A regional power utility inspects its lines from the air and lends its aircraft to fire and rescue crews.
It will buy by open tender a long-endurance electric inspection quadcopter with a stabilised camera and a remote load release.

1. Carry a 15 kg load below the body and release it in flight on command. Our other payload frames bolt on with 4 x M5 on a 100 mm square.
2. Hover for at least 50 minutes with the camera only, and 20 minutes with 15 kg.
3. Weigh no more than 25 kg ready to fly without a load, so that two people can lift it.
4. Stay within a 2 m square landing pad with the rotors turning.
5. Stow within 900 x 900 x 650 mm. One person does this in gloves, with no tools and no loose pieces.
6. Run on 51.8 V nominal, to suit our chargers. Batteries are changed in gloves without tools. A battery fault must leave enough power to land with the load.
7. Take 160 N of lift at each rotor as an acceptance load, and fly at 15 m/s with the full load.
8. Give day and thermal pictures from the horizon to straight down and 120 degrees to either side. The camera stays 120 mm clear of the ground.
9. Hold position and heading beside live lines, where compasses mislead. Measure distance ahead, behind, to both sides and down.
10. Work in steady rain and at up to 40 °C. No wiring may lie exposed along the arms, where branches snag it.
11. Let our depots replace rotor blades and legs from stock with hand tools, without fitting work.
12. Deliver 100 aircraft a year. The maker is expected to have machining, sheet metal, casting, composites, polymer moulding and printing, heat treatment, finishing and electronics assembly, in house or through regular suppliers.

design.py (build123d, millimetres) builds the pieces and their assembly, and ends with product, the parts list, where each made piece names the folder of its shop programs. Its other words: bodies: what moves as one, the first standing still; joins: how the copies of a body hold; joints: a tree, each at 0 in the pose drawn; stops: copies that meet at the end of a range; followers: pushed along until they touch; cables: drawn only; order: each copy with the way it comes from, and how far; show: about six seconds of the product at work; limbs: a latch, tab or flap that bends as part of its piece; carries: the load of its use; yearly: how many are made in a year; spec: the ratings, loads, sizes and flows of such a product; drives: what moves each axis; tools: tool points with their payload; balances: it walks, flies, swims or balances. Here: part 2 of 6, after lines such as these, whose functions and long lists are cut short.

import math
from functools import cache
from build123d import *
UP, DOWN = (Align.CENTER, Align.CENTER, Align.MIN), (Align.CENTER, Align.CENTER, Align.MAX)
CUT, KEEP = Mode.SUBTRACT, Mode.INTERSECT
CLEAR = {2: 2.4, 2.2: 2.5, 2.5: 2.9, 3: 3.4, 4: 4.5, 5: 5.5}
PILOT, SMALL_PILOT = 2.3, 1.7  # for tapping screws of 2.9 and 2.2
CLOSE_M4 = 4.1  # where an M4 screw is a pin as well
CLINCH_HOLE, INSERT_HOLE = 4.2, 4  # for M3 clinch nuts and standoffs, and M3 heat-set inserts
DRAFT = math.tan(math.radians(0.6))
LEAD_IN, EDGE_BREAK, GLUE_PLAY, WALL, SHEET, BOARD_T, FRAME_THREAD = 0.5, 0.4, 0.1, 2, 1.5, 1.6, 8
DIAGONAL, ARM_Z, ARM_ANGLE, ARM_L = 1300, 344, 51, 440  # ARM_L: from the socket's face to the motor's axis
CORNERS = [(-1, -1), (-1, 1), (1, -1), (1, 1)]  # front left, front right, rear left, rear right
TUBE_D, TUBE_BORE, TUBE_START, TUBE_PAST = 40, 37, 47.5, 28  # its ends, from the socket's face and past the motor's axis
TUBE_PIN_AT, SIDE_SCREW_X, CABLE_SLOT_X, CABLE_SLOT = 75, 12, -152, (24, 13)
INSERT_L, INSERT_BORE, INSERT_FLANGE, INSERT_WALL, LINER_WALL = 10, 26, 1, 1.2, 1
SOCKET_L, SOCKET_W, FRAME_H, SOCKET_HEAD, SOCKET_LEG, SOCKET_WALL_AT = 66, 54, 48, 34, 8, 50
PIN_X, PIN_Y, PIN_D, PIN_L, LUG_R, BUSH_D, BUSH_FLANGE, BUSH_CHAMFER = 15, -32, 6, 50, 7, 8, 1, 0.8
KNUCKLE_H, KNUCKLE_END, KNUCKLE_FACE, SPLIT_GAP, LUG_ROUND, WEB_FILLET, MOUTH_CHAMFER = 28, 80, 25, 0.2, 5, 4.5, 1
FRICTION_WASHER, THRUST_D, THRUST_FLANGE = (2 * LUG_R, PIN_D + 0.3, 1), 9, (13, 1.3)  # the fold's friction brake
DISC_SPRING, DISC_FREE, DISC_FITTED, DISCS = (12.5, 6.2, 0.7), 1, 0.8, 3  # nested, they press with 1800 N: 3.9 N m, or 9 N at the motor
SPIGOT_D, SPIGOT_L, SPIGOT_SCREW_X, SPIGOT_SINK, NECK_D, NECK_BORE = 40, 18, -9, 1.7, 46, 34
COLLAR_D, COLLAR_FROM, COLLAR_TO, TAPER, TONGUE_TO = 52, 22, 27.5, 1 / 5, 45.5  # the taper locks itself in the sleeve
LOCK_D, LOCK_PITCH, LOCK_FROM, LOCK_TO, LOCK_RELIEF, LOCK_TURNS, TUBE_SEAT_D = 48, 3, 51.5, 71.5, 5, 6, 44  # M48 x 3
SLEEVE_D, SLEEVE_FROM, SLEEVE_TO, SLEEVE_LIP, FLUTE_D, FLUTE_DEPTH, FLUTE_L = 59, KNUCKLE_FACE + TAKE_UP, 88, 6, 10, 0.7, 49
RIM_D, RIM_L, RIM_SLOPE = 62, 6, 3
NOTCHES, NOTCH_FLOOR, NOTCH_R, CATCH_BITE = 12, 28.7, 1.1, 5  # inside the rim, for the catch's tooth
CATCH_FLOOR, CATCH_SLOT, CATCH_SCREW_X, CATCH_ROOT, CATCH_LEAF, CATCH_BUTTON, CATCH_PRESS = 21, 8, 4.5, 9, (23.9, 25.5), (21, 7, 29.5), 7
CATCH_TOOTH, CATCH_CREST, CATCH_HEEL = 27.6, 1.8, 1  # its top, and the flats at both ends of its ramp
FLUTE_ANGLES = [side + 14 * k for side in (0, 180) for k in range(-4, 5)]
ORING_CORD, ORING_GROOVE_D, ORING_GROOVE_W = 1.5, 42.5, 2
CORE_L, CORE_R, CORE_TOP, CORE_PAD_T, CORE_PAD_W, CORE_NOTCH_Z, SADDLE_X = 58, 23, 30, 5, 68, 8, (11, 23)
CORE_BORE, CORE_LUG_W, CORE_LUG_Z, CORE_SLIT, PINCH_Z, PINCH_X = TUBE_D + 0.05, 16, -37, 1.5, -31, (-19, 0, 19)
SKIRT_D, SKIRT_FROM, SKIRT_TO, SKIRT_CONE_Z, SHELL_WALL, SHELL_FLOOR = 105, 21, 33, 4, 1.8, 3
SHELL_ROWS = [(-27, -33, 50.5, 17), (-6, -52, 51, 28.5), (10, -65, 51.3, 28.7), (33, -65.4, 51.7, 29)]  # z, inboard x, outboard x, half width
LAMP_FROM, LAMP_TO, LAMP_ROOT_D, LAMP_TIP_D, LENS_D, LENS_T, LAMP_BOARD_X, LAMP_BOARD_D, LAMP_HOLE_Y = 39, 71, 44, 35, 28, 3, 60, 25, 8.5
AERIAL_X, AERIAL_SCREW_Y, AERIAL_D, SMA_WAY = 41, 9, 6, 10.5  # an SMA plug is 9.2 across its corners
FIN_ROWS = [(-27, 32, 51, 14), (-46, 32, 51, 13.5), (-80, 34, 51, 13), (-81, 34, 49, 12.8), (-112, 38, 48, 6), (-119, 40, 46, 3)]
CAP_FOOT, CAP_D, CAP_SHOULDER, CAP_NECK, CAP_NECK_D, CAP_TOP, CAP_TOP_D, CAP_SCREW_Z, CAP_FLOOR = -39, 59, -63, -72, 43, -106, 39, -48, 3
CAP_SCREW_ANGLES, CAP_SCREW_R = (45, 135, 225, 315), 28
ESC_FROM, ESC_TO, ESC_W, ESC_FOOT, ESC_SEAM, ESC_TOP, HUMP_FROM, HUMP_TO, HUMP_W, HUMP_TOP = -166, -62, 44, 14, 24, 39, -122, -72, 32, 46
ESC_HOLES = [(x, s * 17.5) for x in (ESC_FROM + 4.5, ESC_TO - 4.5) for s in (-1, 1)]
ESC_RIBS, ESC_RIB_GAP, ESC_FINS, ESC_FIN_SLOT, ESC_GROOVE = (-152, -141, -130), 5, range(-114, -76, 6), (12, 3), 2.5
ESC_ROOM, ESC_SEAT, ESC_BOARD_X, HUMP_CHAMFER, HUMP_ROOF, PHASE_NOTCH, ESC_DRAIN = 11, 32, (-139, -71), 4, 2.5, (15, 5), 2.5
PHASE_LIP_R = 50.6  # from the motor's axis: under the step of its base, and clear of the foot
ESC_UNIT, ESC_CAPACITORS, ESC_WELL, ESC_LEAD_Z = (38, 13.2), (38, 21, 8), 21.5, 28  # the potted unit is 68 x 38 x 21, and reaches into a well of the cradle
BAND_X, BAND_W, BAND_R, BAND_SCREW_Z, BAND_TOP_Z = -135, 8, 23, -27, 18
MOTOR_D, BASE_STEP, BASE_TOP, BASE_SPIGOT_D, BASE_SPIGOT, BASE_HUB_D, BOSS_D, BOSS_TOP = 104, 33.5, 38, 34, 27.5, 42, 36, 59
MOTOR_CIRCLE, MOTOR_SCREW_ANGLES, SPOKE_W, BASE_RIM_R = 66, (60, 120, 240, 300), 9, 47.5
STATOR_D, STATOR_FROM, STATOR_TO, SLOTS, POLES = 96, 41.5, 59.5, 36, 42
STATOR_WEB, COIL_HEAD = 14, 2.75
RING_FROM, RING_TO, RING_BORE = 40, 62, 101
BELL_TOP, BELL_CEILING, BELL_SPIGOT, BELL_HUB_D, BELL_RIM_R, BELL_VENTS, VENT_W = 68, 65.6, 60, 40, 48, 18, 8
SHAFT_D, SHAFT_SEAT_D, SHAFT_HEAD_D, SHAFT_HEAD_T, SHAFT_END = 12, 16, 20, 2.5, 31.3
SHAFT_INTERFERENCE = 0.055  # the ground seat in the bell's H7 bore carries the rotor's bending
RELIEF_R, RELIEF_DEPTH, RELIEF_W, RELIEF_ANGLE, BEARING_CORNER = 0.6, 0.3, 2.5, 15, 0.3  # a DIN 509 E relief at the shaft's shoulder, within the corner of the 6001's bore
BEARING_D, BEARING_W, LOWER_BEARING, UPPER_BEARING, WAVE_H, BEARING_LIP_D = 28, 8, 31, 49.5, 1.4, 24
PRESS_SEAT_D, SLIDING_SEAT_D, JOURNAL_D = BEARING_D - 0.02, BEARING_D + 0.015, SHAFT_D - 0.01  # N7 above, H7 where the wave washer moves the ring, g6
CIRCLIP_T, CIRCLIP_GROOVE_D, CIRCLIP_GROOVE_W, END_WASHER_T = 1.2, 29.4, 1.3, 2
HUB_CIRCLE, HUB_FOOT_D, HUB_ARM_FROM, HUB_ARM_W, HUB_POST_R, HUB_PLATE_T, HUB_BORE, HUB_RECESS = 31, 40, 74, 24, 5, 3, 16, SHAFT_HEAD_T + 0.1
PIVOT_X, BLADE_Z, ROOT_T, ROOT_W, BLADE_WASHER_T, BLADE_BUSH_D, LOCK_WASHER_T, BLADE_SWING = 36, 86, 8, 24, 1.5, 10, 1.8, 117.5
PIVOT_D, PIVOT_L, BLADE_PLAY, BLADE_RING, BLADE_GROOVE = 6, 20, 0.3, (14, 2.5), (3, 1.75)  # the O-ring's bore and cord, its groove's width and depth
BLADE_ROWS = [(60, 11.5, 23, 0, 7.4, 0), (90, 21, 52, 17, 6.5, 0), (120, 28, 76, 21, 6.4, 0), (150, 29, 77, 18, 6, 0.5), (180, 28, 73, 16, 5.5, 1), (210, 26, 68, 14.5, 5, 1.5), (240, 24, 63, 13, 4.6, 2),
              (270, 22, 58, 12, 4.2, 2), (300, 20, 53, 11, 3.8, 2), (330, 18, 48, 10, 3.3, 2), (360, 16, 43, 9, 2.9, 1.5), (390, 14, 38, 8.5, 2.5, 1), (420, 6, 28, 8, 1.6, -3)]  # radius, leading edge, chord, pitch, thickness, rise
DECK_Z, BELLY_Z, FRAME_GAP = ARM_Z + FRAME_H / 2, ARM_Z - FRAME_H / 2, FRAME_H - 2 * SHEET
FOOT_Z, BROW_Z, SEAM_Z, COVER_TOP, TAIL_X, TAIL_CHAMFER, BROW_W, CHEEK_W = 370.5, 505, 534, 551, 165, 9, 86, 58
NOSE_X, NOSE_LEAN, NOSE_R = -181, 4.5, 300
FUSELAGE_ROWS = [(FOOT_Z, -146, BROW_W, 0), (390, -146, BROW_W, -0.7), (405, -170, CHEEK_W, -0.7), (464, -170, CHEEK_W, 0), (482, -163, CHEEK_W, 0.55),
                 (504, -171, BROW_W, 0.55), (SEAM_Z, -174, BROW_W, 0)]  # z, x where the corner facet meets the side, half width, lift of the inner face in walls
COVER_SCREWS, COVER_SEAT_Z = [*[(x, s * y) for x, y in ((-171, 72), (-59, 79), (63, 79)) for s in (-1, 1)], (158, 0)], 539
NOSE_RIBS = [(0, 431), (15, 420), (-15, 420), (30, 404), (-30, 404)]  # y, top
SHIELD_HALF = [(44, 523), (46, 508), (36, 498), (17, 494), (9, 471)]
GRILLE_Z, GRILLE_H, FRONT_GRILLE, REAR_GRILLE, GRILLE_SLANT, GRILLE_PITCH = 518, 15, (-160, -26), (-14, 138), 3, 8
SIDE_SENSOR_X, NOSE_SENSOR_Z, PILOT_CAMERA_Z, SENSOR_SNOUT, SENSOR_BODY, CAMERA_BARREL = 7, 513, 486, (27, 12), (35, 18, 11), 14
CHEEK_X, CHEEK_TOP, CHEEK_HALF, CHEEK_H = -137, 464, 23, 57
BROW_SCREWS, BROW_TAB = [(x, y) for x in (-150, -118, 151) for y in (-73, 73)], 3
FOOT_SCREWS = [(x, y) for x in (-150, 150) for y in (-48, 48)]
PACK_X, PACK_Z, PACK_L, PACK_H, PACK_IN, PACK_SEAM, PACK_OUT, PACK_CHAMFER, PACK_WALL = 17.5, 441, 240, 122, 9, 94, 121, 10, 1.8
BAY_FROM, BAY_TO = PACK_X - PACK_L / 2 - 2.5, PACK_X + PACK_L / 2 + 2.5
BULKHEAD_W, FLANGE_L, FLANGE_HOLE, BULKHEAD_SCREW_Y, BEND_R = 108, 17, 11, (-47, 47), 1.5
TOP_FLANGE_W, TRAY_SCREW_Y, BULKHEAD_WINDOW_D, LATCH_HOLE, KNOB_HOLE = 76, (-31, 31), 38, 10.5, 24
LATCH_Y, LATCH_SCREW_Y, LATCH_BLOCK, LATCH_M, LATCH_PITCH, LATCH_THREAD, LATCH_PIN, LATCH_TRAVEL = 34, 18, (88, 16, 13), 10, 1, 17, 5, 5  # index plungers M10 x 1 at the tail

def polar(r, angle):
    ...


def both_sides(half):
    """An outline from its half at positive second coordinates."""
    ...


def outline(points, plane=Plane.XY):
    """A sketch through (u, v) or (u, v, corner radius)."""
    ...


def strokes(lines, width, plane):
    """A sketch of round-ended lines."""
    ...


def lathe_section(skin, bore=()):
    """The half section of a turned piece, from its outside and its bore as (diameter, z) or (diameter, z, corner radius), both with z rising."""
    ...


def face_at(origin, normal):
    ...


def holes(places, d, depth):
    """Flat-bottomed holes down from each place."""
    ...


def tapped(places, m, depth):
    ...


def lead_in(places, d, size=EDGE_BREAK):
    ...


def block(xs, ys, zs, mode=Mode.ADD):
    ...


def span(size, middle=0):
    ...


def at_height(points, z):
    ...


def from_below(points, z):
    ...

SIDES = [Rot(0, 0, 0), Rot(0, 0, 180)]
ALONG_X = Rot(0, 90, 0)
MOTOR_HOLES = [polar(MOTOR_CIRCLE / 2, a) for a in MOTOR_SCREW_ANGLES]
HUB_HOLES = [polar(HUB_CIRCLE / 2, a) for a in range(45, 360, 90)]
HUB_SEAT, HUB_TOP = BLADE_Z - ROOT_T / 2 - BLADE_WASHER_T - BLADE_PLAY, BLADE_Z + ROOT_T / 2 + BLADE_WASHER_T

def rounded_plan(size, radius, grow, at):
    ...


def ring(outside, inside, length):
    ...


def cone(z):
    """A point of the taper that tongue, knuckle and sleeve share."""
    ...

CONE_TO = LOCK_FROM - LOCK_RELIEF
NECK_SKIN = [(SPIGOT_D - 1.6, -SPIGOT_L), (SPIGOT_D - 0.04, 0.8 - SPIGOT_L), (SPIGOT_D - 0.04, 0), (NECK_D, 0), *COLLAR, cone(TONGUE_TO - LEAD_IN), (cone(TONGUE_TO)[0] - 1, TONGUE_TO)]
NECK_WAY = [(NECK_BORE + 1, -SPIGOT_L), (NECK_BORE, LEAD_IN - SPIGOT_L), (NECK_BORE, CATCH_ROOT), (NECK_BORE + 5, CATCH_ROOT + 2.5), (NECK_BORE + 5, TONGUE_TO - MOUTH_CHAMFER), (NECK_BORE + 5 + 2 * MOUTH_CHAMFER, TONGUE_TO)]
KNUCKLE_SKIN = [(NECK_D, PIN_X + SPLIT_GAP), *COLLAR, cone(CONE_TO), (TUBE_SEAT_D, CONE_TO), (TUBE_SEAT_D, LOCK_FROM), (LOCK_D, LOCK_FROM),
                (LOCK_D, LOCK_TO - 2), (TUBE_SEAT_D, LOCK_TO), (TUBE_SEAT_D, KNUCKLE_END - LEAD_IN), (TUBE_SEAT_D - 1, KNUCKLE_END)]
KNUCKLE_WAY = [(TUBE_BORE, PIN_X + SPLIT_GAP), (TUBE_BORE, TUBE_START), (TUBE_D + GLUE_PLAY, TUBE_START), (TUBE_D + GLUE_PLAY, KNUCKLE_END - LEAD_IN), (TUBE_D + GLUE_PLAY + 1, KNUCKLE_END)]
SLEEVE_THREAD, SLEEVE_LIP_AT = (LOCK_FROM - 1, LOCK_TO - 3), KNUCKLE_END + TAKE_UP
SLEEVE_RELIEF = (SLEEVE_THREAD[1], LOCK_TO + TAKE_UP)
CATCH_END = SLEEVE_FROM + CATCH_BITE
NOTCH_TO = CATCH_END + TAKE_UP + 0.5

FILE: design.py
SLEEVE_SKIN = [(RIM_D - 1, SLEEVE_FROM), (RIM_D, SLEEVE_FROM + LEAD_IN), (RIM_D, SLEEVE_FROM + RIM_L), (SLEEVE_D, SLEEVE_FROM + RIM_L + RIM_SLOPE), (SLEEVE_D, SLEEVE_TO - SLEEVE_LIP), (SLEEVE_D - 4, SLEEVE_TO - 2), (SLEEVE_D - 10, SLEEVE_TO)]
SLEEVE_WAY = [cone(SLEEVE_FROM), cone(CONE_TO), (cone(CONE_TO)[0], SLEEVE_THREAD[0]), *[(LOCK_D, z) for z in SLEEVE_THREAD], *[(LOCK_D + 1, z) for z in SLEEVE_RELIEF],
              (LOCK_D - LOCK_PITCH, SLEEVE_RELIEF[1]), (LOCK_D - LOCK_PITCH, SLEEVE_LIP_AT), (TUBE_D + 0.4, SLEEVE_LIP_AT), (TUBE_D + 0.4, SLEEVE_TO)]
FLUTES = [(*polar(SLEEVE_D / 2 + FLUTE_D / 2 - FLUTE_DEPTH, a), SLEEVE_TO) for a in FLUTE_ANGLES]
ORING_AT = (SLEEVE_LIP_AT + SLEEVE_TO) / 2
THRUST_BORE, THRUST_TOP = PIN_D + 0.02, FRAME_H / 2 + 0.3 + THRUST_FLANGE[1]
THRUST_FOOT, PIN_TOP = KNUCKLE_H / 2 + BUSH_FLANGE, THRUST_TOP + DISC_FITTED + (DISCS - 1) * DISC_SPRING[2]
THRUST_SKIN = [(THRUST_D - 0.63, THRUST_FOOT), (THRUST_D - 0.03, THRUST_FOOT + 0.3), (THRUST_D - 0.03, THRUST_TOP - THRUST_FLANGE[1]), (THRUST_FLANGE[0], THRUST_TOP - THRUST_FLANGE[1]), (THRUST_FLANGE[0], THRUST_TOP)]
CATCH_SEAT = face_at((0, CATCH_FLOOR, CATCH_SCREW_X), (0, 1, 0))
ROOT_INSERT_REACH, TIP_INSERT_REACH = TUBE_PIN_AT - TUBE_START - INSERT_FLANGE, TUBE_PAST - SIDE_SCREW_X  # from the tube's end to its cross holes


def across(r, z):
    """Two places that face out along x at height z."""
    return [face_at((s * r, 0, z), (s, 0, 0)) for s in (-1, 1)]


def make_hinge_neck():
    with BuildPart() as neck:
        revolve(lathe_section(NECK_SKIN, NECK_WAY))
        block(span(COLLAR_D), (-COLLAR_D, 0), (PIN_X, TONGUE_TO), CUT)  # the half that is left is the tongue
        holes(across(SPIGOT_D / 2, SPIGOT_SCREW_X), 3, 5)
        extrude(strokes([[(0, -CATCH_SLOT), (0, CATCH_END - 1)]], CATCH_SLOT, Plane.XZ.offset(-CATCH_FLOOR)), amount=-10, mode=CUT)
        holes([CATCH_SEAT], 3, 6)
    return neck.part


def make_hinge_knuckle():
    back, inner, outer = PIN_X - LUG_R, PIN_Y + LUG_R, PIN_Y - LUG_R
    with BuildPart() as knuckle:
        revolve(lathe_section(KNUCKLE_SKIN, KNUCKLE_WAY))
        extrude(outline([(outer, back, LUG_R), (inner, back, LUG_ROUND), (inner, KNUCKLE_FACE), (outer, KNUCKLE_FACE)], Plane.YZ), amount=KNUCKLE_H / 2, both=True)
        for d, z0, z1 in ((NECK_D, PIN_X + SPLIT_GAP, COLLAR_FROM), (COLLAR_D, COLLAR_FROM, KNUCKLE_FACE)):
            with BuildSketch(Plane.XY.offset(z0)) as web:
                Circle(d / 2)
                Rectangle(KNUCKLE_H, -PIN_Y, align=(Align.CENTER, Align.MAX))
                fillet(web.vertices().filter_by_position(Axis.Y, inner, -KNUCKLE_H / 2), WEB_FILLET)
            extrude(amount=z1 - z0)
        holes([(0, 0, TUBE_START)], TUBE_BORE, TUBE_START)
        lead_in(from_below([(0, 0)], PIN_X + SPLIT_GAP), TUBE_BORE, MOUTH_CHAMFER)
        block(span(COLLAR_D), (0, COLLAR_D), (0, TONGUE_TO + SPLIT_GAP), CUT)
        eyes = [Pos(0, PIN_Y, 0) * place for place in across(KNUCKLE_H / 2, PIN_X)]
        holes(eyes[:1], BUSH_D, KNUCKLE_H)
        lead_in(eyes, BUSH_D, BUSH_CHAMFER)
        holes(across(TUBE_SEAT_D / 2, TUBE_PIN_AT), CLOSE_M4, 5)
    return knuckle.part


def make_lock_sleeve():
    with BuildPart() as sleeve:
        revolve(lathe_section(SLEEVE_SKIN, SLEEVE_WAY))
        holes([(0, 0, ORING_AT + ORING_GROOVE_W / 2)], ORING_GROOVE_D, ORING_GROOVE_W)
        holes(FLUTES, FLUTE_D, FLUTE_L)
        with BuildSketch(Plane.XY.offset(SLEEVE_FROM)), PolarLocations(NOTCH_FLOOR - CATCH_SLOT / 2, NOTCHES):
            RectangleRounded(CATCH_SLOT, CATCH_SLOT, NOTCH_R)
        extrude(amount=NOTCH_TO - SLEEVE_FROM, mode=CUT)
    return sleeve.part


def make_sleeve_catch():
    """A sprung leaf in the neck. Its tooth clicks over the sleeve's notches as that is tightened, and blocks its way back until the button is pressed."""
    (under, over), half = CATCH_LEAF, CATCH_SLOT / 2 - 0.2
    button_at, button_d, button_top = CATCH_BUTTON
    leaf_end = button_at + button_d / 2 + 0.2
    with BuildPart() as catch:
        extrude(outline([(CATCH_FLOOR, 0.5), (over, 0.5), (over, leaf_end), (under, leaf_end), (under, CATCH_ROOT, 1), (CATCH_FLOOR, CATCH_ROOT)], Plane.YZ), amount=half, both=True)
        with Locations(face_at((0, over, button_at), (0, 1, 0))):
            Cylinder(button_d / 2, button_top - over, align=UP)
        fillet(catch.edges().group_by(Axis.Y)[-1], 1.5)
        profile = [(-half, under), (half, under), (half, CATCH_TOOTH), (half - CATCH_CREST, CATCH_TOOTH), (-half, under + CATCH_HEEL)]  # as wide as the slot, whose wall backs it
        extrude(outline(profile, Plane.XY.offset(button_at)), amount=CATCH_END - button_at)
        extrude(outline([(over, CATCH_END), (CATCH_TOOTH, CATCH_END - 1), (CATCH_TOOTH, CATCH_END)], Plane.YZ), amount=half, both=True, mode=CUT)
        holes([CATCH_SEAT * Pos(0, 0, over - CATCH_FLOOR)], CLEAR[3], over - CATCH_FLOOR)
    return catch.part


def make_thrust_sleeve():
    with BuildPart() as sleeve:  # slides in the fork's upper cheek, and hands the springs' force to the knuckle
        revolve(lathe_section(THRUST_SKIN, [(THRUST_BORE, THRUST_FOOT), (THRUST_BORE, THRUST_TOP)]))
    return sleeve.part


def make_friction_washer():
    return ring(*FRICTION_WASHER)


def insert_profiles(reach):
    """The outside and the bore of an insert about its cross holes. Its flange stops on the tube's end, and its mouths are belled for the leads."""
    body, back, land = TUBE_BORE - GLUE_PLAY, -reach - INSERT_FLANGE, INSERT_L / 2 - 1
    mouth, tip = body - 2 * INSERT_WALL, land + 3
    skin = [(TUBE_D - 0.2, back), (TUBE_D - 0.2, -reach), (body, -reach), (body, tip - LEAD_IN), (body - 1, tip)]
    return skin, [(mouth, back), (mouth, -land - (mouth - INSERT_BORE) / 2), (INSERT_BORE, -land), (INSERT_BORE, land), (INSERT_BORE + 2 * (tip - land), tip)]


def tube_insert(reach):
    with BuildPart() as insert:
        revolve(lathe_section(*insert_profiles(reach)))
        holes(across(TUBE_BORE / 2, 0), 4, 8)
        block(span(TUBE_D), (TUBE_BORE / 2, TUBE_D), (-reach - INSERT_FLANGE, -reach), CUT)  # a flat to clock it by
    return insert.part


def make_root_insert():
    return tube_insert(ROOT_INSERT_REACH)


def make_tube_insert():
    return tube_insert(TIP_INSERT_REACH)


def cable_slot(z, grow=0):
    """Where the leads leave the tube for the speed controller"""
    with BuildSketch(Plane.XY.offset(z)) as slot, Locations((CABLE_SLOT_X, 0)):
        SlotOverall(*(size + 2 * grow for size in CABLE_SLOT))
    return slot.sketch


def make_arm_tube():
    with BuildPart() as tube:
        with BuildSketch(Plane.YZ.offset(TUBE_START + INSERT_FLANGE - ARM_L)):
            Circle(TUBE_D / 2)
            Circle(TUBE_BORE / 2, mode=CUT)
        extrude(amount=ARM_L - TUBE_START - INSERT_FLANGE + TUBE_PAST)
        holes([(TUBE_PIN_AT - ARM_L, 0, TUBE_D / 2), face_at((SIDE_SCREW_X, TUBE_D / 2, 0), (0, 1, 0))], CLOSE_M4, TUBE_D)
        extrude(cable_slot(0), amount=TUBE_D, mode=CUT)
    return tube.part


# ---- Motor mount ----

def make_mount_core():
    pad = CORE_TOP - CORE_PAD_T
    with BuildPart() as core:
        with BuildSketch(Plane.YZ) as section:
            Circle(CORE_R)
            Rectangle(CORE_LUG_W, -CORE_LUG_Z, align=(Align.CENTER, Align.MAX))
            fillet(section.vertices().filter_by_position(Axis.Y, -CORE_R, -CORE_R / 2), 6.5)
            Rectangle(CORE_PAD_W, CORE_TOP, align=(Align.CENTER, Align.MIN))
            waist = math.sqrt((CORE_R + 6.5) ** 2 - (pad - 6.5) ** 2)
            for s in (-1, 1):
                with BuildLine(mode=Mode.PRIVATE) as hollow:
                    touch = (s * waist * CORE_R / (CORE_R + 6.5), (pad - 6.5) * CORE_R / (CORE_R + 6.5))
                    ThreePointArc(touch, (s * (waist - 6.5), pad - 6.5), (s * waist, pad))
                    Polyline((s * waist, pad), (s * CORE_PAD_W, pad), (s * CORE_PAD_W, 0), (s * CORE_R, 0))
                    ThreePointArc((s * CORE_R, 0), polar(CORE_R, 90 - s * 75), touch)
                add(Face(hollow.wire()), mode=CUT)
            Circle(CORE_BORE / 2, mode=CUT)
        extrude(amount=CORE_L / 2, both=True)
        for xs in (span(2 * SADDLE_X[0]), (SADDLE_X[1], CORE_L), (-CORE_L, -SADDLE_X[1])):
            block(xs, span(CORE_PAD_W), (CORE_NOTCH_Z, CORE_TOP), CUT)
        holes([(0, 0, CORE_TOP)], BASE_SPIGOT_D, CORE_TOP - BASE_SPIGOT + 0.5)
        holes(at_height(MOTOR_HOLES, CORE_TOP), CLEAR[4], CORE_PAD_T)
        block(span(CORE_L), span(CORE_SLIT), (CORE_LUG_Z, 0), CUT)
        holes([face_at((x, -CORE_LUG_W / 2, PINCH_Z), (0, -1, 0)) for x in PINCH_X], CLEAR[4], CORE_LUG_W / 2)
        holes([face_at((x, CORE_LUG_W / 2, PINCH_Z), (0, 1, 0)) for x in PINCH_X], 4, CORE_LUG_W / 2)
        holes([face_at((SIDE_SCREW_X, CORE_R, 0), (0, 1, 0))], CLOSE_M4, 2 * CORE_R)  # the side screws clock the core before it is pinched
    return core.part


@cache
def mount_body(wall=0):
    """The orange mount's outside, or with a wall the room in it."""
    lifts = (SHELL_FLOOR / SHELL_WALL, -0.25, -0.35, 1)
    rows = [(z + wall * lift, x0 + wall * (k > 0) * (1.3 if k == 1 else 1) - wall * 0.2 * (k == 0), x1 - wall, half - wall * (1 if k else 0.25)) for k, ((z, x0, x1, half), lift) in enumerate(zip(SHELL_ROWS, lifts))]
    r, lift = SKIRT_D / 2 - wall, 0.5 * wall
    with BuildPart() as body:
        loft([outline(both_sides([(x0, half, 4 - wall), (x1, half, half - 3)]), Plane.XY.offset(z)) for z, x0, x1, half in rows], ruled=True)
        revolve(outline([(0, SKIRT_CONE_Z + 1.2 * wall), (27 - wall, SKIRT_CONE_Z + 1.2 * wall), (r - 0.2, SKIRT_FROM + lift), (r, SKIRT_TO + wall), (0, SKIRT_TO + wall)], Plane.XZ))
    return body.part


AERIAL_SCREWS = [(AERIAL_X, -AERIAL_SCREW_Y), (AERIAL_X, AERIAL_SCREW_Y)]
SHELL_Z, SIDE_SCREW_SEAT, LAMP_HOLE = SHELL_ROWS[0][0], SHELL_ROWS[2][3] - 0.1, 12
SHELL_HOLES = [*[(face_at((SIDE_SCREW_X, s * (SIDE_SCREW_SEAT + 0.5), 0), (0, s, 0)), CLEAR[4]) for s in (-1, 1)], (face_at((SHELL_ROWS[2][2] + 0.5, 0, 0), (1, 0, 0)), LAMP_HOLE)]


def tapered(plane, length, width, depth):
    """A rectangle on the plane, drawn out along its normal and growing by the draft."""
    with BuildPart() as part:
        for grow in (0, depth):
            with BuildSketch(plane.offset(grow)):
                Rectangle(length + 2 * DRAFT * grow, width + 2 * DRAFT * grow)
        loft(ruled=True)
    return part.part


def shell_notches():
    """The way for the tube, and the drains: all are open toward the motor."""
    half, floor, top = ESC_W / 2, -TUBE_D / 2 - 1, SKIRT_TO + 1
    way_in = extrude(outline([(-half - 0.1, floor, 21), (half + 0.1, floor, 21), (half + 0.8, top), (-half - 0.8, top)], Plane.YZ.offset(-80)), amount=58, mode=Mode.PRIVATE)
    drains = [(a, depth) for angles, depth in (((0, 15, 30, 60, 75, 90, 105), 2.5), ((45,), 9)) for a in sorted({s * a for a in angles for s in (-1, 1)})]
    return [way_in, *[Rot(0, 0, a) * tapered(Plane((SKIRT_D / 2, 0, SKIRT_TO - depth)), 8, 5, depth + 1) for a, depth in drains]]


def mount_shell_blank():
    with BuildPart() as room:
        add(mount_body(SHELL_WALL))
        for dx, sy in CORNERS:  # ribs that bear on the core
            add(tapered(Plane((SIDE_SCREW_X + 4 * dx, sy * (CORE_R + 5.1), 4), (1, 0, 0), (0, 0, -1)), 1.2, 10, 22), mode=CUT)
    with BuildPart() as shell:
        add(mount_body())
        add([room.part, *shell_notches()], mode=CUT)
        block((-45, CORE_L / 2 + 1), span(27), (SHELL_Z, -12), CUT)
        holes(from_below(AERIAL_SCREWS, SHELL_Z), CLEAR[3], SHELL_FLOOR + 1)
        holes(from_below([(AERIAL_X, 0)], SHELL_Z), SMA_WAY, SHELL_FLOOR + 1)
    return shell.part


def make_mount_shell():
    with BuildPart() as shell:
        add(mount_shell_blank())
        for place, d in SHELL_HOLES:
            holes([place], d, 5)
    return shell.part


def make_lamp_housing():
    mouth = face_at((LAMP_TO, 0, 0), (1, 0, 0))
    with BuildPart() as housing:
        with BuildSketch(Plane.XY):
            Polygon((LAMP_FROM, 0), (LAMP_TO, 0), (LAMP_TO, LAMP_TIP_D / 2 - 1.5), (LAMP_TO - 3, LAMP_TIP_D / 2 + 1), (LAMP_FROM, LAMP_ROOT_D / 2), align=None)
        revolve(axis=Axis.X)
        add(mount_body(), mode=CUT)
        with Locations(face_at((SHELL_ROWS[2][2] - SHELL_WALL, 0, 0), (1, 0, 0))):
            Cylinder(LAMP_HOLE / 2 - 0.15, 5, align=UP)
        holes([mouth], LENS_D + 0.3, LENS_T)
        lead_in([mouth], LENS_D + 0.3)
        holes([mouth], LAMP_BOARD_D + 1, LAMP_TO - LAMP_BOARD_X)
        holes([mouth], 9, 25)
        holes([face_at((LAMP_BOARD_X, s * LAMP_HOLE_Y, 0), (1, 0, 0)) for s in (-1, 1)], SMALL_PILOT, 6)
    return housing.part


def make_lamp_board():
    with BuildPart() as board:
        Cylinder(LAMP_BOARD_D / 2, BOARD_T, align=UP)
        holes([(0, s * LAMP_HOLE_Y, BOARD_T) for s in (-1, 1)], 2.4, BOARD_T)
    return board.part


LENS_DOME = 3.5


def make_lamp_lens():
    with BuildPart() as lens:
        with BuildSketch(Plane.XZ):
            with BuildLine():
                Polyline((0, LENS_T + LENS_DOME), (0, 0), (LENS_D / 2, 0), (LENS_D / 2, LENS_T))
                TangentArc((0, LENS_T + LENS_DOME), (LENS_D / 2, LENS_T), tangent=(1, 0))
            make_face()
        revolve()
    return lens.part


def make_antenna_fin():
    def post(rows, wall=0):
        return [outline(both_sides([(x0 + wall, half - wall, min(2.5, half / 3)), (x1 - wall, half - wall, 0.6 * min(half - wall, x1 - x0 - 2 * wall))]), Plane.XY.offset(z)) for z, x0, x1, half in rows]

    (_, inboard, _, _), (shelf, *_), *_, (low, foot, _, _), _ = FIN_ROWS
    with BuildPart() as fin:
        loft(post(FIN_ROWS), ruled=True)
        extrude(outline([(1, shelf), (inboard + 2, shelf), (foot + 2, low), (foot, low - 3)], Plane.XZ), amount=2.5, both=True)
        extrude(outline(both_sides([(-2, 5, 2), (inboard + 3, 11)]), Plane.XY.offset(shelf - 0.5)), amount=3)
        loft(post([(-39, *FIN_ROWS[1][1:]), (-78, *FIN_ROWS[3][1:]), (-104, 37, 48, 7.5)], SHELL_WALL), ruled=True, mode=CUT)
        holes([(AERIAL_X, 0, SHELL_Z)], AERIAL_D + 0.3, 14)
        holes(at_height(AERIAL_SCREWS, SHELL_Z), PILOT, 9)
    return fin.part


CAP_SCREWS = [Pos(AERIAL_X, 0, CAP_SCREW_Z) * Rot(0, 0, a) * Pos(CAP_SCREW_R, 0, 0) * ALONG_X for a in CAP_SCREW_ANGLES]
GNSS_D, GNSS_H = 28, 56


def make_antenna_base():
    z, x0, x1, half = FIN_ROWS[0]
    r = CAP_D / 2 - 3.2
    with BuildPart() as base:
        extrude(outline(both_sides([(x0, half, 2.5), (x1, half, 8)]), Plane.XY.offset(z)), amount=CAP_FOOT - z)
        with Locations((AERIAL_X, 0, CAP_FOOT)):
            Cylinder(CAP_D / 2, CAP_FLOOR, align=DOWN)
            Cylinder(r, 14, align=DOWN)
        extrude(outline(both_sides([(1, 7, 4), (20, 12)]), Plane.XY.offset(CAP_FOOT)), amount=-CAP_FLOOR)
        with Locations((6, 0, CAP_FOOT)):
            Cylinder(3.5, 7, align=DOWN)
        holes([(AERIAL_X, 0, CAP_FOOT - CAP_FLOOR)], 2 * r - 9, 14)
        holes([(AERIAL_X, 0, z)], SMA_WAY, 20)
        holes(at_height(AERIAL_SCREWS, z), PILOT, 9)
        holes(CAP_SCREWS, SMALL_PILOT, 8)
    return base.part


def make_antenna_cap():
    foot, r = CAP_FOOT - CAP_FLOOR, CAP_D / 2
    with BuildPart() as cap:
        revolve(outline([(r, foot), (r, CAP_SHOULDER, 3), (CAP_NECK_D / 2, CAP_NECK, 2), (CAP_TOP_D / 2, CAP_TOP, 3), (0, CAP_TOP), (0, CAP_TOP + SHELL_WALL), (CAP_TOP_D / 2 - SHELL_WALL, CAP_TOP + SHELL_WALL, 1.5),
                         (CAP_NECK_D / 2 - SHELL_WALL, CAP_NECK + 1), (r - 3, CAP_SHOULDER + 2), (r - 3, foot)], Plane.XZ))
        for place in (Pos(-AERIAL_X, 0, 0) * p for p in CAP_SCREWS):
            holes([place], CLEAR[2.2], 4)
            extrude(strokes([[(0, 0), (19, 0)]], 5.5, Plane(place)), amount=3, mode=CUT)
    return cap.part


BAND_TOPS = [face_at((BAND_X, s * BAND_R, BAND_TOP_Z), (0, s, 0)) for s in (-1, 1)]
ESC_DRAINS = [face_at((x, 0, HUMP_TOP - HUMP_ROOF - ESC_DRAIN / 2), (s, 0, 0)) for x, s in ((HUMP_FROM, -1), (HUMP_TO, 1))]


def controller_plan(grow, z):
    return rounded_plan((ESC_BOARD_X[1] - ESC_BOARD_X[0], ESC_UNIT[0]), 3, grow, (sum(ESC_BOARD_X) / 2, 0, z))


def make_controller_cradle():
    with BuildPart() as cradle:
        extrude(outline(both_sides([(ESC_FROM, ESC_W / 2, 4), (ESC_TO, ESC_W / 2, 4)]), Plane.XY.offset(ESC_FOOT)), amount=ESC_SEAM - ESC_FOOT)
        with BuildSketch(Plane.YZ.offset(BAND_X)):
            Circle(BAND_R)
            with Locations((0, BAND_SCREW_Z + 3)):
                RectangleRounded(14, 14, 1)
            Rectangle(2 * BAND_R, ESC_SEAM, align=(Align.CENTER, Align.MIN))
        extrude(amount=BAND_W / 2, both=True)
        holes(BAND_TOPS, SMALL_PILOT, 8)
        holes([face_at((ESC_TO, 0, 0), (1, 0, 0))], TUBE_D + GLUE_PLAY, ESC_TO - ESC_FROM)
        block(span(BAND_W, BAND_X), span(2), (BAND_SCREW_Z - 5, 0), CUT)
        holes([face_at((BAND_X, 7, BAND_SCREW_Z), (0, 1, 0))], CLEAR[3], 14)
        holes(at_height(ESC_HOLES, ESC_SEAM), INSERT_HOLE, 5.5)
        extrude(controller_plan(0.3, ESC_WELL), amount=ESC_SEAM - ESC_WELL, mode=CUT)
        holes([(sum(ESC_BOARD_X) / 2, s * (ESC_UNIT[0] / 2 - ESC_DRAIN / 2), ESC_WELL) for s in (-1, 1)], ESC_DRAIN, ESC_WELL - ESC_FOOT)  # drains of the well
        extrude(cable_slot(0), amount=ESC_SEAM, mode=CUT)
        extrude(cable_slot(ESC_SEAM, LINER_WALL + 0.2), amount=-LINER_WALL, mode=CUT)
    return cradle.part


def make_arm_lead_bush():
    with BuildPart() as bush:  # keeps the leads off the cut edge of the carbon, which conducts
        extrude(cable_slot(TUBE_BORE / 2 - 2, -0.2), amount=ESC_SEAM - TUBE_BORE / 2 + 2)
        extrude(cable_slot(ESC_SEAM, LINER_WALL), amount=-LINER_WALL)
        extrude(cable_slot(0, -0.2 - LINER_WALL), amount=ESC_SEAM, mode=CUT)
    return bush.part


def make_controller_housing():
    x0, x1, y = ESC_FROM + WALL, ESC_TO - WALL, ESC_W / 2 - WALL
    with BuildPart() as housing:
        extrude(outline(both_sides([(ESC_FROM, ESC_W / 2, 4), (ESC_TO, ESC_W / 2, 4)]), Plane.XY.offset(ESC_SEAM)), amount=ESC_TOP - ESC_SEAM)
        extrude(outline(both_sides([(HUMP_FROM, HUMP_W / 2, 6), (HUMP_TO, HUMP_W / 2, 6)]), Plane.XY.offset(ESC_TOP)), amount=HUMP_TOP - ESC_TOP)
        chamfer(housing.edges().group_by(Axis.Z)[-1], HUMP_CHAMFER)
        for x in ESC_RIBS:
            block(span(ESC_RIB_GAP, x), span(ESC_W), (ESC_TOP - ESC_GROOVE, ESC_TOP), CUT)
        with BuildSketch(Plane.XY.offset(ESC_TOP)):
            with Locations(*[(x, s * (ESC_W / 2 + 1)) for x in ESC_FINS for s in (-1, 1)]):
                SlotOverall(*ESC_FIN_SLOT, rotation=90)
        extrude(amount=-ESC_GROOVE, mode=CUT)
        block((ESC_TO - 5, 0), span(ESC_W), (SKIRT_TO - WALL, SKIRT_TO))  # a lip over the phase leads, as far as the motor's base
        holes([(0, 0, SKIRT_TO)], 2 * PHASE_LIP_R, WALL)
        extrude(outline(both_sides([(x0, y - 7, 3.2), (x0 + 6.5, y - 7, 3), (x0 + 6.5, y, 3.2), (x1 - 6.5, y, 3.2), (x1 - 6.5, y - 7, 3), (x1, y - 7, 3.2)]), Plane.XY.offset(ESC_SEAM)), amount=ESC_ROOM, mode=CUT)
        extrude(outline(both_sides([(HUMP_FROM + 4, HUMP_W / 2 - 4, 3.2), (HUMP_TO - 4, HUMP_W / 2 - 4, 3.2)]), Plane.XY.offset(ESC_SEAM)), amount=HUMP_TOP - ESC_SEAM - HUMP_ROOF, mode=CUT)
        block((x1 - 1, ESC_TO), span(PHASE_NOTCH[0]), (ESC_SEAM, ESC_SEAM + PHASE_NOTCH[1]), CUT)  # way out for the phase leads
        holes(ESC_DRAINS, ESC_DRAIN, 7)  # the lowest points of the rear housings, which hang open side up
        holes(at_height(ESC_HOLES, ESC_TOP), CLEAR[3], ESC_TOP - ESC_SEAM)
        holes(at_height(ESC_HOLES, ESC_TOP), 6, ESC_TOP - ESC_SEAT)
    return housing.part


def make_speed_controller():
    ceiling = ESC_SEAM + ESC_ROOM
    with BuildPart() as unit:  # potted all over
        extrude(controller_plan(0, ceiling), amount=-ESC_UNIT[1])
        with Locations(((HUMP_FROM + HUMP_TO) / 2, 0, ceiling)):
            Box(*ESC_CAPACITORS, align=UP)
    return unit.part


# ---- Motor ----

BASE_SKIN = [(BASE_SPIGOT_D - 1, BASE_SPIGOT), (BASE_SPIGOT_D - 0.04, BASE_SPIGOT + LEAD_IN), (BASE_SPIGOT_D - 0.04, CORE_TOP), (MOTOR_D - 3.5, CORE_TOP), (MOTOR_D - 3.5, BASE_STEP), (MOTOR_D, BASE_STEP),
             (MOTOR_D, BASE_TOP), (BASE_HUB_D, BASE_TOP), (BASE_HUB_D, STATOR_FROM), (BOSS_D - 0.03, STATOR_FROM), (BOSS_D - 0.03, BOSS_TOP - 0.8), (BOSS_D - 1.6, BOSS_TOP)]
BASE_BORE = [(BEARING_D + 1, BASE_SPIGOT), (SLIDING_SEAT_D, BASE_SPIGOT + LEAD_IN), (SLIDING_SEAT_D, UPPER_BEARING - 1), (PRESS_SEAT_D, UPPER_BEARING), (PRESS_SEAT_D, UPPER_BEARING + BEARING_W),
             (BEARING_LIP_D, UPPER_BEARING + BEARING_W), (BEARING_LIP_D, BOSS_TOP)]
BELL_SKIN = [(RING_BORE - 1, BELL_SPIGOT), (RING_BORE - 0.06, BELL_SPIGOT + LEAD_IN), (RING_BORE - 0.06, RING_TO), (MOTOR_D, RING_TO), (MOTOR_D, BELL_TOP - 0.8), (MOTOR_D - 1.6, BELL_TOP)]
BELL_BORE = [(SHAFT_SEAT_D, BELL_SPIGOT), (SHAFT_SEAT_D, BELL_TOP - LEAD_IN), (SHAFT_SEAT_D + 1, BELL_TOP)]

BELL_DISH = (28, 48.5, 0.8)  # from and to radius, depth
SHAFT_SHOULDER, SHAFT_PRESS_D, RELIEF_D = UPPER_BEARING + BEARING_W, SHAFT_SEAT_D + SHAFT_INTERFERENCE, JOURNAL_D - 2 * RELIEF_DEPTH
SHAFT_TIP = [(SHAFT_D - 1, SHAFT_END), (JOURNAL_D, SHAFT_END + LEAD_IN)]
SHAFT_RELIEF = [(JOURNAL_D, SHAFT_SHOULDER - RELIEF_W), (RELIEF_D, SHAFT_SHOULDER - RELIEF_W + RELIEF_DEPTH / math.tan(math.radians(RELIEF_ANGLE))), (RELIEF_D, SHAFT_SHOULDER, RELIEF_R)]
SHAFT_SEAT = [(SHAFT_SEAT_D - 0.6, SHAFT_SHOULDER), (SHAFT_PRESS_D, SHAFT_SHOULDER + 1), (SHAFT_PRESS_D, BELL_TOP, LEAD_IN)]  # the fillet under the head lies within the bell's chamfer
SHAFT_HEAD = [(SHAFT_HEAD_D - 0.04, BELL_TOP), (SHAFT_HEAD_D - 0.04, BELL_TOP + SHAFT_HEAD_T - LEAD_IN), (SHAFT_HEAD_D - 1, BELL_TOP + SHAFT_HEAD_T)]
SHAFT_THREAD = 12
INNER_SPACER = (15.5, SHAFT_D + 0.1, UPPER_BEARING - LOWER_BEARING - BEARING_W)  # outside, bore, length
OUTER_SPACER = (BEARING_D - 0.1, BEARING_LIP_D, INNER_SPACER[2] - WAVE_H)
END_WASHER = (16, CLEAR[5], END_WASHER_T)
BLADE_BUSH = (BLADE_BUSH_D - 0.04, PIVOT_D + 0.05, HUB_TOP - HUB_SEAT)  # as high as the hub's post: the nut clamps it solid, and not the blade


def make_motor_base():
    with BuildPart() as base:
        revolve(lathe_section(BASE_SKIN, BASE_BORE))
        holes([(0, 0, LOWER_BEARING)], CIRCLIP_GROOVE_D, CIRCLIP_GROOVE_W)
        with BuildSketch(Plane.XY.offset(CORE_TOP)) as windows:  # air, drain and the phase leads
            Circle(BASE_RIM_R)
            Circle(BASE_HUB_D / 2 + 0.5, mode=CUT)
            for angle in MOTOR_SCREW_ANGLES[:2]:
                Rectangle(MOTOR_D, SPOKE_W, rotation=angle, mode=CUT)
            fillet(windows.vertices(), 3.2)
        extrude(amount=BASE_TOP - CORE_TOP, mode=CUT)
        holes(at_height(MOTOR_HOLES, BASE_TOP), 4, BASE_TOP - CORE_TOP)
    return base.part


def make_motor_bell():
    with BuildPart() as bell:
        revolve(lathe_section(BELL_SKIN, BELL_BORE))
        with BuildSketch(Plane.XY.offset(BELL_SPIGOT)):
            Circle(BELL_RIM_R)
            with PolarLocations(MOTOR_D / 2 - 3, BELL_VENTS):
                Rectangle(10, VENT_W)  # the posts between the vents are the cooling fan
            Circle(BELL_HUB_D / 2, mode=CUT)
        extrude(amount=BELL_CEILING - BELL_SPIGOT, mode=CUT)
        with Locations((0, 0, BELL_TOP - BELL_DISH[2])):
            add(ring(2 * BELL_DISH[1], 2 * BELL_DISH[0], BELL_DISH[2]), mode=CUT)
        holes(at_height(HUB_HOLES, BELL_TOP), 4, BELL_TOP - BELL_SPIGOT)
    return bell.part


def make_motor_shaft():
    with BuildPart() as shaft:
        revolve(lathe_section([*SHAFT_TIP, *SHAFT_RELIEF, *SHAFT_SEAT, *SHAFT_HEAD]))
        tapped(from_below([(0, 0)], SHAFT_END), 5, SHAFT_THREAD)
    return shaft.part


def make_inner_spacer():
    return ring(*INNER_SPACER)


def make_outer_spacer():
    return ring(*OUTER_SPACER)


def make_end_washer():
    return ring(*END_WASHER)


def make_stator():
    with BuildPart() as stator:
        with BuildSketch(Plane.XY.offset(STATOR_FROM)):
            Circle(STATOR_D / 2)
            Circle(STATOR_D / 2 - 1.5, mode=CUT)
            with PolarLocations(STATOR_D / 2, SLOTS, start_angle=180 / SLOTS):
                Rectangle(5, 1.8, mode=CUT)
            Circle(35)
            Circle(BOSS_D / 2, mode=CUT)
            with PolarLocations(26.5, 8):
                Circle(5.5, mode=CUT)
        extrude(amount=STATOR_TO - STATOR_FROM)
        holes([(0, 0, STATOR_TO)], 64, STATOR_TO - STATOR_FROM - STATOR_WEB)
        with BuildSketch(Plane.YZ.offset(34.5), mode=Mode.PRIVATE) as coil:
            with Locations((0, (STATOR_FROM + STATOR_TO) / 2)):
                RectangleRounded(5.6, STATOR_TO - STATOR_FROM + 2 * COIL_HEAD, 2.5)
        with PolarLocations(0, SLOTS):
            add(extrude(coil.sketch, amount=12.3, mode=Mode.PRIVATE))
    return stator.part


def make_magnet_ring():
    with BuildPart() as rotor:
        with Locations((0, 0, RING_FROM)):
            add(ring(MOTOR_D, RING_BORE, RING_TO - RING_FROM))
        with Locations((0, 0, STATOR_FROM)), PolarLocations(STATOR_D / 2 + 1.7, POLES):
            Box(2.4, 6, STATOR_TO - STATOR_FROM, align=UP)
    return rotor.part


# ---- Propeller ----

PIVOTS = [(s * PIVOT_X, 0) for s in (1, -1)]


def hub_post(z):
    half = HUB_HOLES[0][0] + HUB_POST_R
    return outline(both_sides([(-half, half, HUB_POST_R), (half, half, HUB_POST_R)]), Plane.XY.offset(z))


def hub_arms(z, middle):
    with BuildSketch(Plane.XY.offset(z)) as sketch:
        SlotCenterToCenter(2 * PIVOT_X, HUB_ARM_W)
        add(middle)
        fillet([v for v in sketch.vertices() if abs(abs(v.Y) - HUB_ARM_W / 2) < 0.01 and abs(v.X) < PIVOT_X - 1], 4.5)
    return sketch.sketch


def make_propeller_hub():
    with BuildSketch() as foot:
        Circle(HUB_FOOT_D / 2 + 1)
    with BuildPart() as hub:
        with Locations((0, 0, BELL_TOP)):
            Cylinder(HUB_FOOT_D / 2 + 1, HUB_ARM_FROM - BELL_TOP, align=UP)
        extrude(hub_arms(HUB_ARM_FROM, foot.sketch), amount=HUB_SEAT - HUB_ARM_FROM)
        extrude(hub_post(HUB_SEAT), amount=HUB_TOP - HUB_SEAT)
        holes([(0, 0, HUB_TOP)], HUB_BORE, HUB_TOP - BELL_TOP)
        holes(from_below([(0, 0)], BELL_TOP), SHAFT_HEAD_D, HUB_RECESS)  # shuts in the shaft's head, so that thrust either way meets a shoulder
        lead_in(from_below([(0, 0)], BELL_TOP), SHAFT_HEAD_D)
        holes(at_height(HUB_HOLES, HUB_TOP), CLEAR[4], HUB_TOP - BELL_TOP)
        holes(at_height(PIVOTS, HUB_SEAT), PIVOT_D, HUB_SEAT - HUB_ARM_FROM)
        width, depth = BLADE_GROOVE
        with Locations(*at_height(PIVOTS, HUB_SEAT - depth)):  # an O-ring here presses the washers on the blade: 0.4 N m of friction
            add(ring(sum(BLADE_RING) + width, sum(BLADE_RING) - width, depth), mode=CUT)
    return hub.part


def make_hub_plate():
    with BuildSketch() as middle:
        Circle(HUB_FOOT_D / 2 + 1)
    with BuildPart() as plate:
        extrude(hub_arms(0, middle.sketch), amount=HUB_PLATE_T)
        holes([(0, 0, HUB_PLATE_T)], HUB_BORE, HUB_PLATE_T)
        holes([(s * 22, 0, HUB_PLATE_T) for s in (-1, 1)], 9, HUB_PLATE_T)
        holes(at_height(HUB_HOLES, HUB_PLATE_T), CLEAR[4], HUB_PLATE_T)
        holes(at_height(PIVOTS, HUB_PLATE_T), PIVOT_D, HUB_PLATE_T)  # reamed, so that the bolt is in double shear
    return plate.part


def make_blade_bush():
    return ring(*BLADE_BUSH)


def make_blade_washer():
    return ring(ROOT_W, BLADE_BUSH_D + 0.3, BLADE_WASHER_T)


def aerofoil(radius, lead, chord, pitch, thickness, rise):
    """A cambered section across the blade; at the root it is an even oval."""
    winged = min(1, pitch / 8)
    c, s = polar(1, pitch)

    def spot(t, side):
        oval, wing = math.sqrt(t * (1 - t)), 1.3 * math.sqrt(t) * (1 - t)
        height = side * (thickness * (oval + winged * (wing - oval)) + 0.25 * t) + winged * 0.16 * chord * t * (1 - t)
        along = lead - t * chord
        return radius - PIVOT_X, along * c - height * s, rise + along * s + height * c

    stations = (0.015, 0.07, 0.2, 0.4, 0.62, 0.84, 1)
    points = [*(spot(t, 1) for t in stations[::-1]), spot(0, 0), *(spot(t, -1) for t in stations)]
    return Face(Wire([Edge.make_spline(points, parameters=list(range(len(points)))), Edge.make_line(points[-1], points[0])]))


@cache
def make_blade_ccw():
    neck = BLADE_ROWS[0][0] - PIVOT_X
    with BuildPart() as blade:
        loft([aerofoil(*row) for row in BLADE_ROWS])
        with BuildSketch():
            Circle(ROOT_W / 2)
            Rectangle(neck + 1, ROOT_W, align=(Align.MIN, Align.CENTER))
        extrude(amount=ROOT_T / 2, both=True)
        holes([(0, 0, ROOT_T / 2)], BLADE_BUSH_D + 0.05, ROOT_T)
    return blade.part


def make_blade_cw():
    return mirror(make_blade_ccw(), Plane.XZ)


# ---- Fuselage ----

NOSE = Pos(NOSE_X, 0, FOOT_Z) * Rot(0, -NOSE_LEAN, 0) * Pos(NOSE_R, 0, 0)  # the bowed nose leans forward
FRONT = Plane.YZ.offset(NOSE_X - 25)


def nose_x(z):
    return NOSE_X - (z - FOOT_Z) * math.tan(math.radians(NOSE_LEAN))


@cache
def nose_room(inset):
    """All that lies behind the nose's face, set back by inset."""
    with BuildPart() as room, Locations(NOSE):
        Cylinder(NOSE_R - inset, 600)
    return room.part


@cache
def hull(wall=0):
    """The fuselage's outside, or with a wall the room in it."""
    sections, bevel = [], wall * math.tan(math.radians(22.5))
    for z, facet, half, lift in FUSELAGE_ROWS:
        z += wall * lift + bool(wall) * {FOOT_Z: -1, SEAM_Z: 1}.get(z, 0)
        front, tail, side = FRONT.origin.X, TAIL_X - wall, half - wall
        sections.append(outline(both_sides([(front, side - (facet + bevel - front)), (facet + bevel, side), (TAIL_X - TAIL_CHAMFER - bevel, side), (tail, half - TAIL_CHAMFER - bevel)]), Plane.XY.offset(z)))
    with BuildPart() as body:
        loft(sections, ruled=True)
        add(nose_room(wall), mode=KEEP)
    return body.part


def on_nose(sketch, outer, inner):
    """A sketch on the front plane as a skin between two depths under the nose's face."""
    with BuildPart() as skin:
        extrude(sketch, amount=45, dir=(1, 0, 0))
        add(nose_room(outer), mode=KEEP)
        add(nose_room(inner), mode=CUT)
    return skin.part


def grille_outline(xs, grow=0):
    x0, x1, h = xs[0] - grow, xs[1] + grow, GRILLE_H / 2 + grow
    return [(x0, h), (x0 + GRILLE_SLANT, -h), (x1, -h), (x1 - GRILLE_SLANT, h)]


def cheek_outline(grow=0):
    inner = CHEEK_HALF * CHEEK_H / (CHEEK_HALF + math.hypot(CHEEK_HALF, CHEEK_H))
    k = 1 + grow / inner
    return [(x * k, (z + inner) * k - inner, 1.5 + grow) for x, z in ((-CHEEK_HALF, 0), (CHEEK_HALF, 0), (0, -CHEEK_H))]


NOSE_SENSOR = Location(Plane((nose_x(NOSE_SENSOR_Z) + 4, 0, NOSE_SENSOR_Z), (0, 1, 0), (-1, 0, 0)))
TAIL_SENSOR = Location(Plane((TAIL_X - 4, 0, NOSE_SENSOR_Z + 3), (0, 1, 0), (1, 0, 0)))
SIDE_SENSORS = [Location(Plane((SIDE_SENSOR_X, s * (BROW_W - 4), GRILLE_Z), (1, 0, 0), (0, s, 0))) for s in (-1, 1)]
PILOT_CAMERA = Location(Plane((nose_x(PILOT_CAMERA_Z) + 5, 0, PILOT_CAMERA_Z), (0, 1, 0), (-1, 0, 0)))
CHEEKS = [side * Pos(x, -CHEEK_W, CHEEK_TOP) for side, x in zip(SIDES, (CHEEK_X, -CHEEK_X))]
FOOT_TAB = 3


def sensor_window(place):
    with BuildSketch(Plane(place)) as window:
        SlotOverall(SENSOR_SNOUT[0] + 0.4, SENSOR_SNOUT[1] + 0.4)
    return window.sketch


BAY = (BAY_FROM - SHEET - 0.5, BAY_TO + SHEET + 0.5)


@cache
def fuselage():
    """Nose, brow and tail as one."""
    with BuildPart() as inside:
        for x, y in COVER_SCREWS[2:]:
            with Locations((x, y, SEAM_Z)):
                Box(*((9, 16) if abs(x) < 100 else (16, 16)), 5.5, align=DOWN)
        for s in (-1, 1):  # stiffens the brow over its grilles
            block((FRONT_GRILLE[0] - 5, TAIL_X), (s * (BROW_W - 7), s * BROW_W), (SEAM_Z - 3, SEAM_Z))
        block(span(8, FRONT_GRILLE[0]), span(2 * BROW_W), (SEAM_Z - 5, SEAM_Z))  # ties its two ends together
        for x, y in FOOT_SCREWS:
            block(span(12, x), (math.copysign(abs(y) - 6, y), math.copysign(BROW_W, y)), (FOOT_Z, FOOT_Z + FOOT_TAB))
        for x, y in BROW_SCREWS:
            block(span(10, x), (math.copysign(abs(y) - 5, y), math.copysign(BROW_W, y)), (BROW_Z - 18, BROW_Z + BROW_TAB))
        for xs, s in ((xs, s) for xs in ((BAY[0] - WALL, BAY[0]), (BAY[1], BAY[1] + WALL)) for s in (-1, 1)):
            block(xs, (s * (BULKHEAD_W / 2 + 1), s * BROW_W), (FOOT_Z, BROW_Z))
        for place, size in ((NOSE_SENSOR, (39, 22)), (TAIL_SENSOR, (39, 20)), (PILOT_CAMERA, (23, 23))):
            with Locations(place):
                Box(*size, 6, align=UP)
        add(hull(), mode=KEEP)
    with BuildPart() as shell:
        add(hull())
        add(on_nose(outline([(y, z, 3) for z, y in both_sides([(z, y) for y, z in SHIELD_HALF])], FRONT), -1, 1))
        for place in CHEEKS:
            extrude(outline(cheek_outline(2.5), Plane(place * Rot(90, 0, 0))), amount=1)
        add(hull(WALL), mode=CUT)
        add(inside.part)
        with Locations(*at_height(FOOT_SCREWS, DECK_Z)):
            Cylinder(4, FOOT_Z - DECK_Z + 1, align=UP)
        block(BAY, span(3 * BROW_W), (DECK_Z, BROW_Z), CUT)
        add(on_nose(strokes([[(y, FOOT_Z + 8), (y, top)] for y, top in NOSE_RIBS], 2.4, FRONT), -1, 0.8), mode=CUT)
        add(on_nose(strokes([[(-24, 462), (24, 462)], [(-24, 462), (-27, 436)], [(24, 462), (27, 436)]], 1, FRONT), -1, 0.4), mode=CUT)
        for xs in (FRONT_GRILLE, REAR_GRILLE):
            extrude(outline([(x, GRILLE_Z + z) for x, z in grille_outline(xs, 0.2)], Plane.XZ), amount=BROW_W + 1, both=True, mode=CUT)
        for place in CHEEKS:
            extrude(outline(cheek_outline(0.2), Plane(place * Rot(90, 0, 0))), amount=4, both=True, mode=CUT)
        for place in (NOSE_SENSOR, TAIL_SENSOR):
            extrude(sensor_window(place), amount=8, mode=CUT)
        holes([PILOT_CAMERA * Pos(0, 0, 8)], CAMERA_BARREL + 0.4, 8)
        lead_in([PILOT_CAMERA * Pos(0, 0, 7)], CAMERA_BARREL + 0.4, 2.5)
        holes([face_at((TAIL_X, s * LATCH_Y, PACK_Z), (1, 0, 0)) for s in (-1, 1)], KNOB_HOLE, WALL)
        holes(at_height(FOOT_SCREWS, FOOT_Z + FOOT_TAB), CLEAR[3], 6)
    return shell.part


def brow_region():
    """The brow meets nose and tail along the creases under it and at its front corners."""
    (z0, x0, *_), (z1, x1, *_) = FUSELAGE_ROWS[-2:]
    return extrude(outline([(x0 + 0.5, BROW_Z), (TAIL_X + 5, BROW_Z), (TAIL_X + 5, z1 + 1), (x1 + 0.5, z1 + 1)], Plane.XZ), amount=BROW_W + 5, both=True, mode=Mode.PRIVATE)


def make_nose_shell():
    with BuildPart() as lugs:
        for x, y in COVER_SCREWS[:2]:
            block((FRONT.origin.X, x + 5), (math.copysign(abs(y) - 5, y), math.copysign(BROW_W - 3.5, y)), (SEAM_Z - 5.5, SEAM_Z))
        add(hull(WALL / 2), mode=KEEP)
    with BuildPart() as nose:
        add(fuselage())
        block((FRONT.origin.X, 0), span(3 * BROW_W), (DECK_Z, SEAM_Z), KEEP)
        add(brow_region(), mode=CUT)
        add(lugs.part)
        holes(at_height(COVER_SCREWS[:2], SEAM_Z), INSERT_HOLE, 5.5)
        holes(at_height(BROW_SCREWS[:4], BROW_Z), PILOT, 8)
    return nose.part


def make_brow():
    with BuildPart() as brow:
        add(fuselage())
        add(brow_region(), mode=KEEP)
        holes(at_height(COVER_SCREWS[2:], SEAM_Z), INSERT_HOLE, 5.5)
        holes(at_height(BROW_SCREWS, BROW_Z + BROW_TAB), CLEAR[3], BROW_TAB)
    return brow.part


def make_tail_shell():
    with BuildPart() as tail:
        add(fuselage())
        block((0, TAIL_X + 5), span(3 * BROW_W), (DECK_Z, BROW_Z), KEEP)
        holes(at_height(BROW_SCREWS[4:], BROW_Z), PILOT, 8)
    return tail.part


def cover_section(z, inset):
    _, facet, half, _ = FUSELAGE_ROWS[-1]
    side, centre = half - inset, nose_x(SEAM_Z) + NOSE_R
    with BuildSketch(Plane.XY.offset(z)) as section:
        add(outline(both_sides([(FRONT.origin.X, side - (facet + inset - FRONT.origin.X)), (facet + inset, side), (TAIL_X - TAIL_CHAMFER - inset, side), (TAIL_X - inset, side - TAIL_CHAMFER)])))
        with Locations((centre, 0)):
            Circle(NOSE_R - inset, mode=KEEP)
    return section.sketch
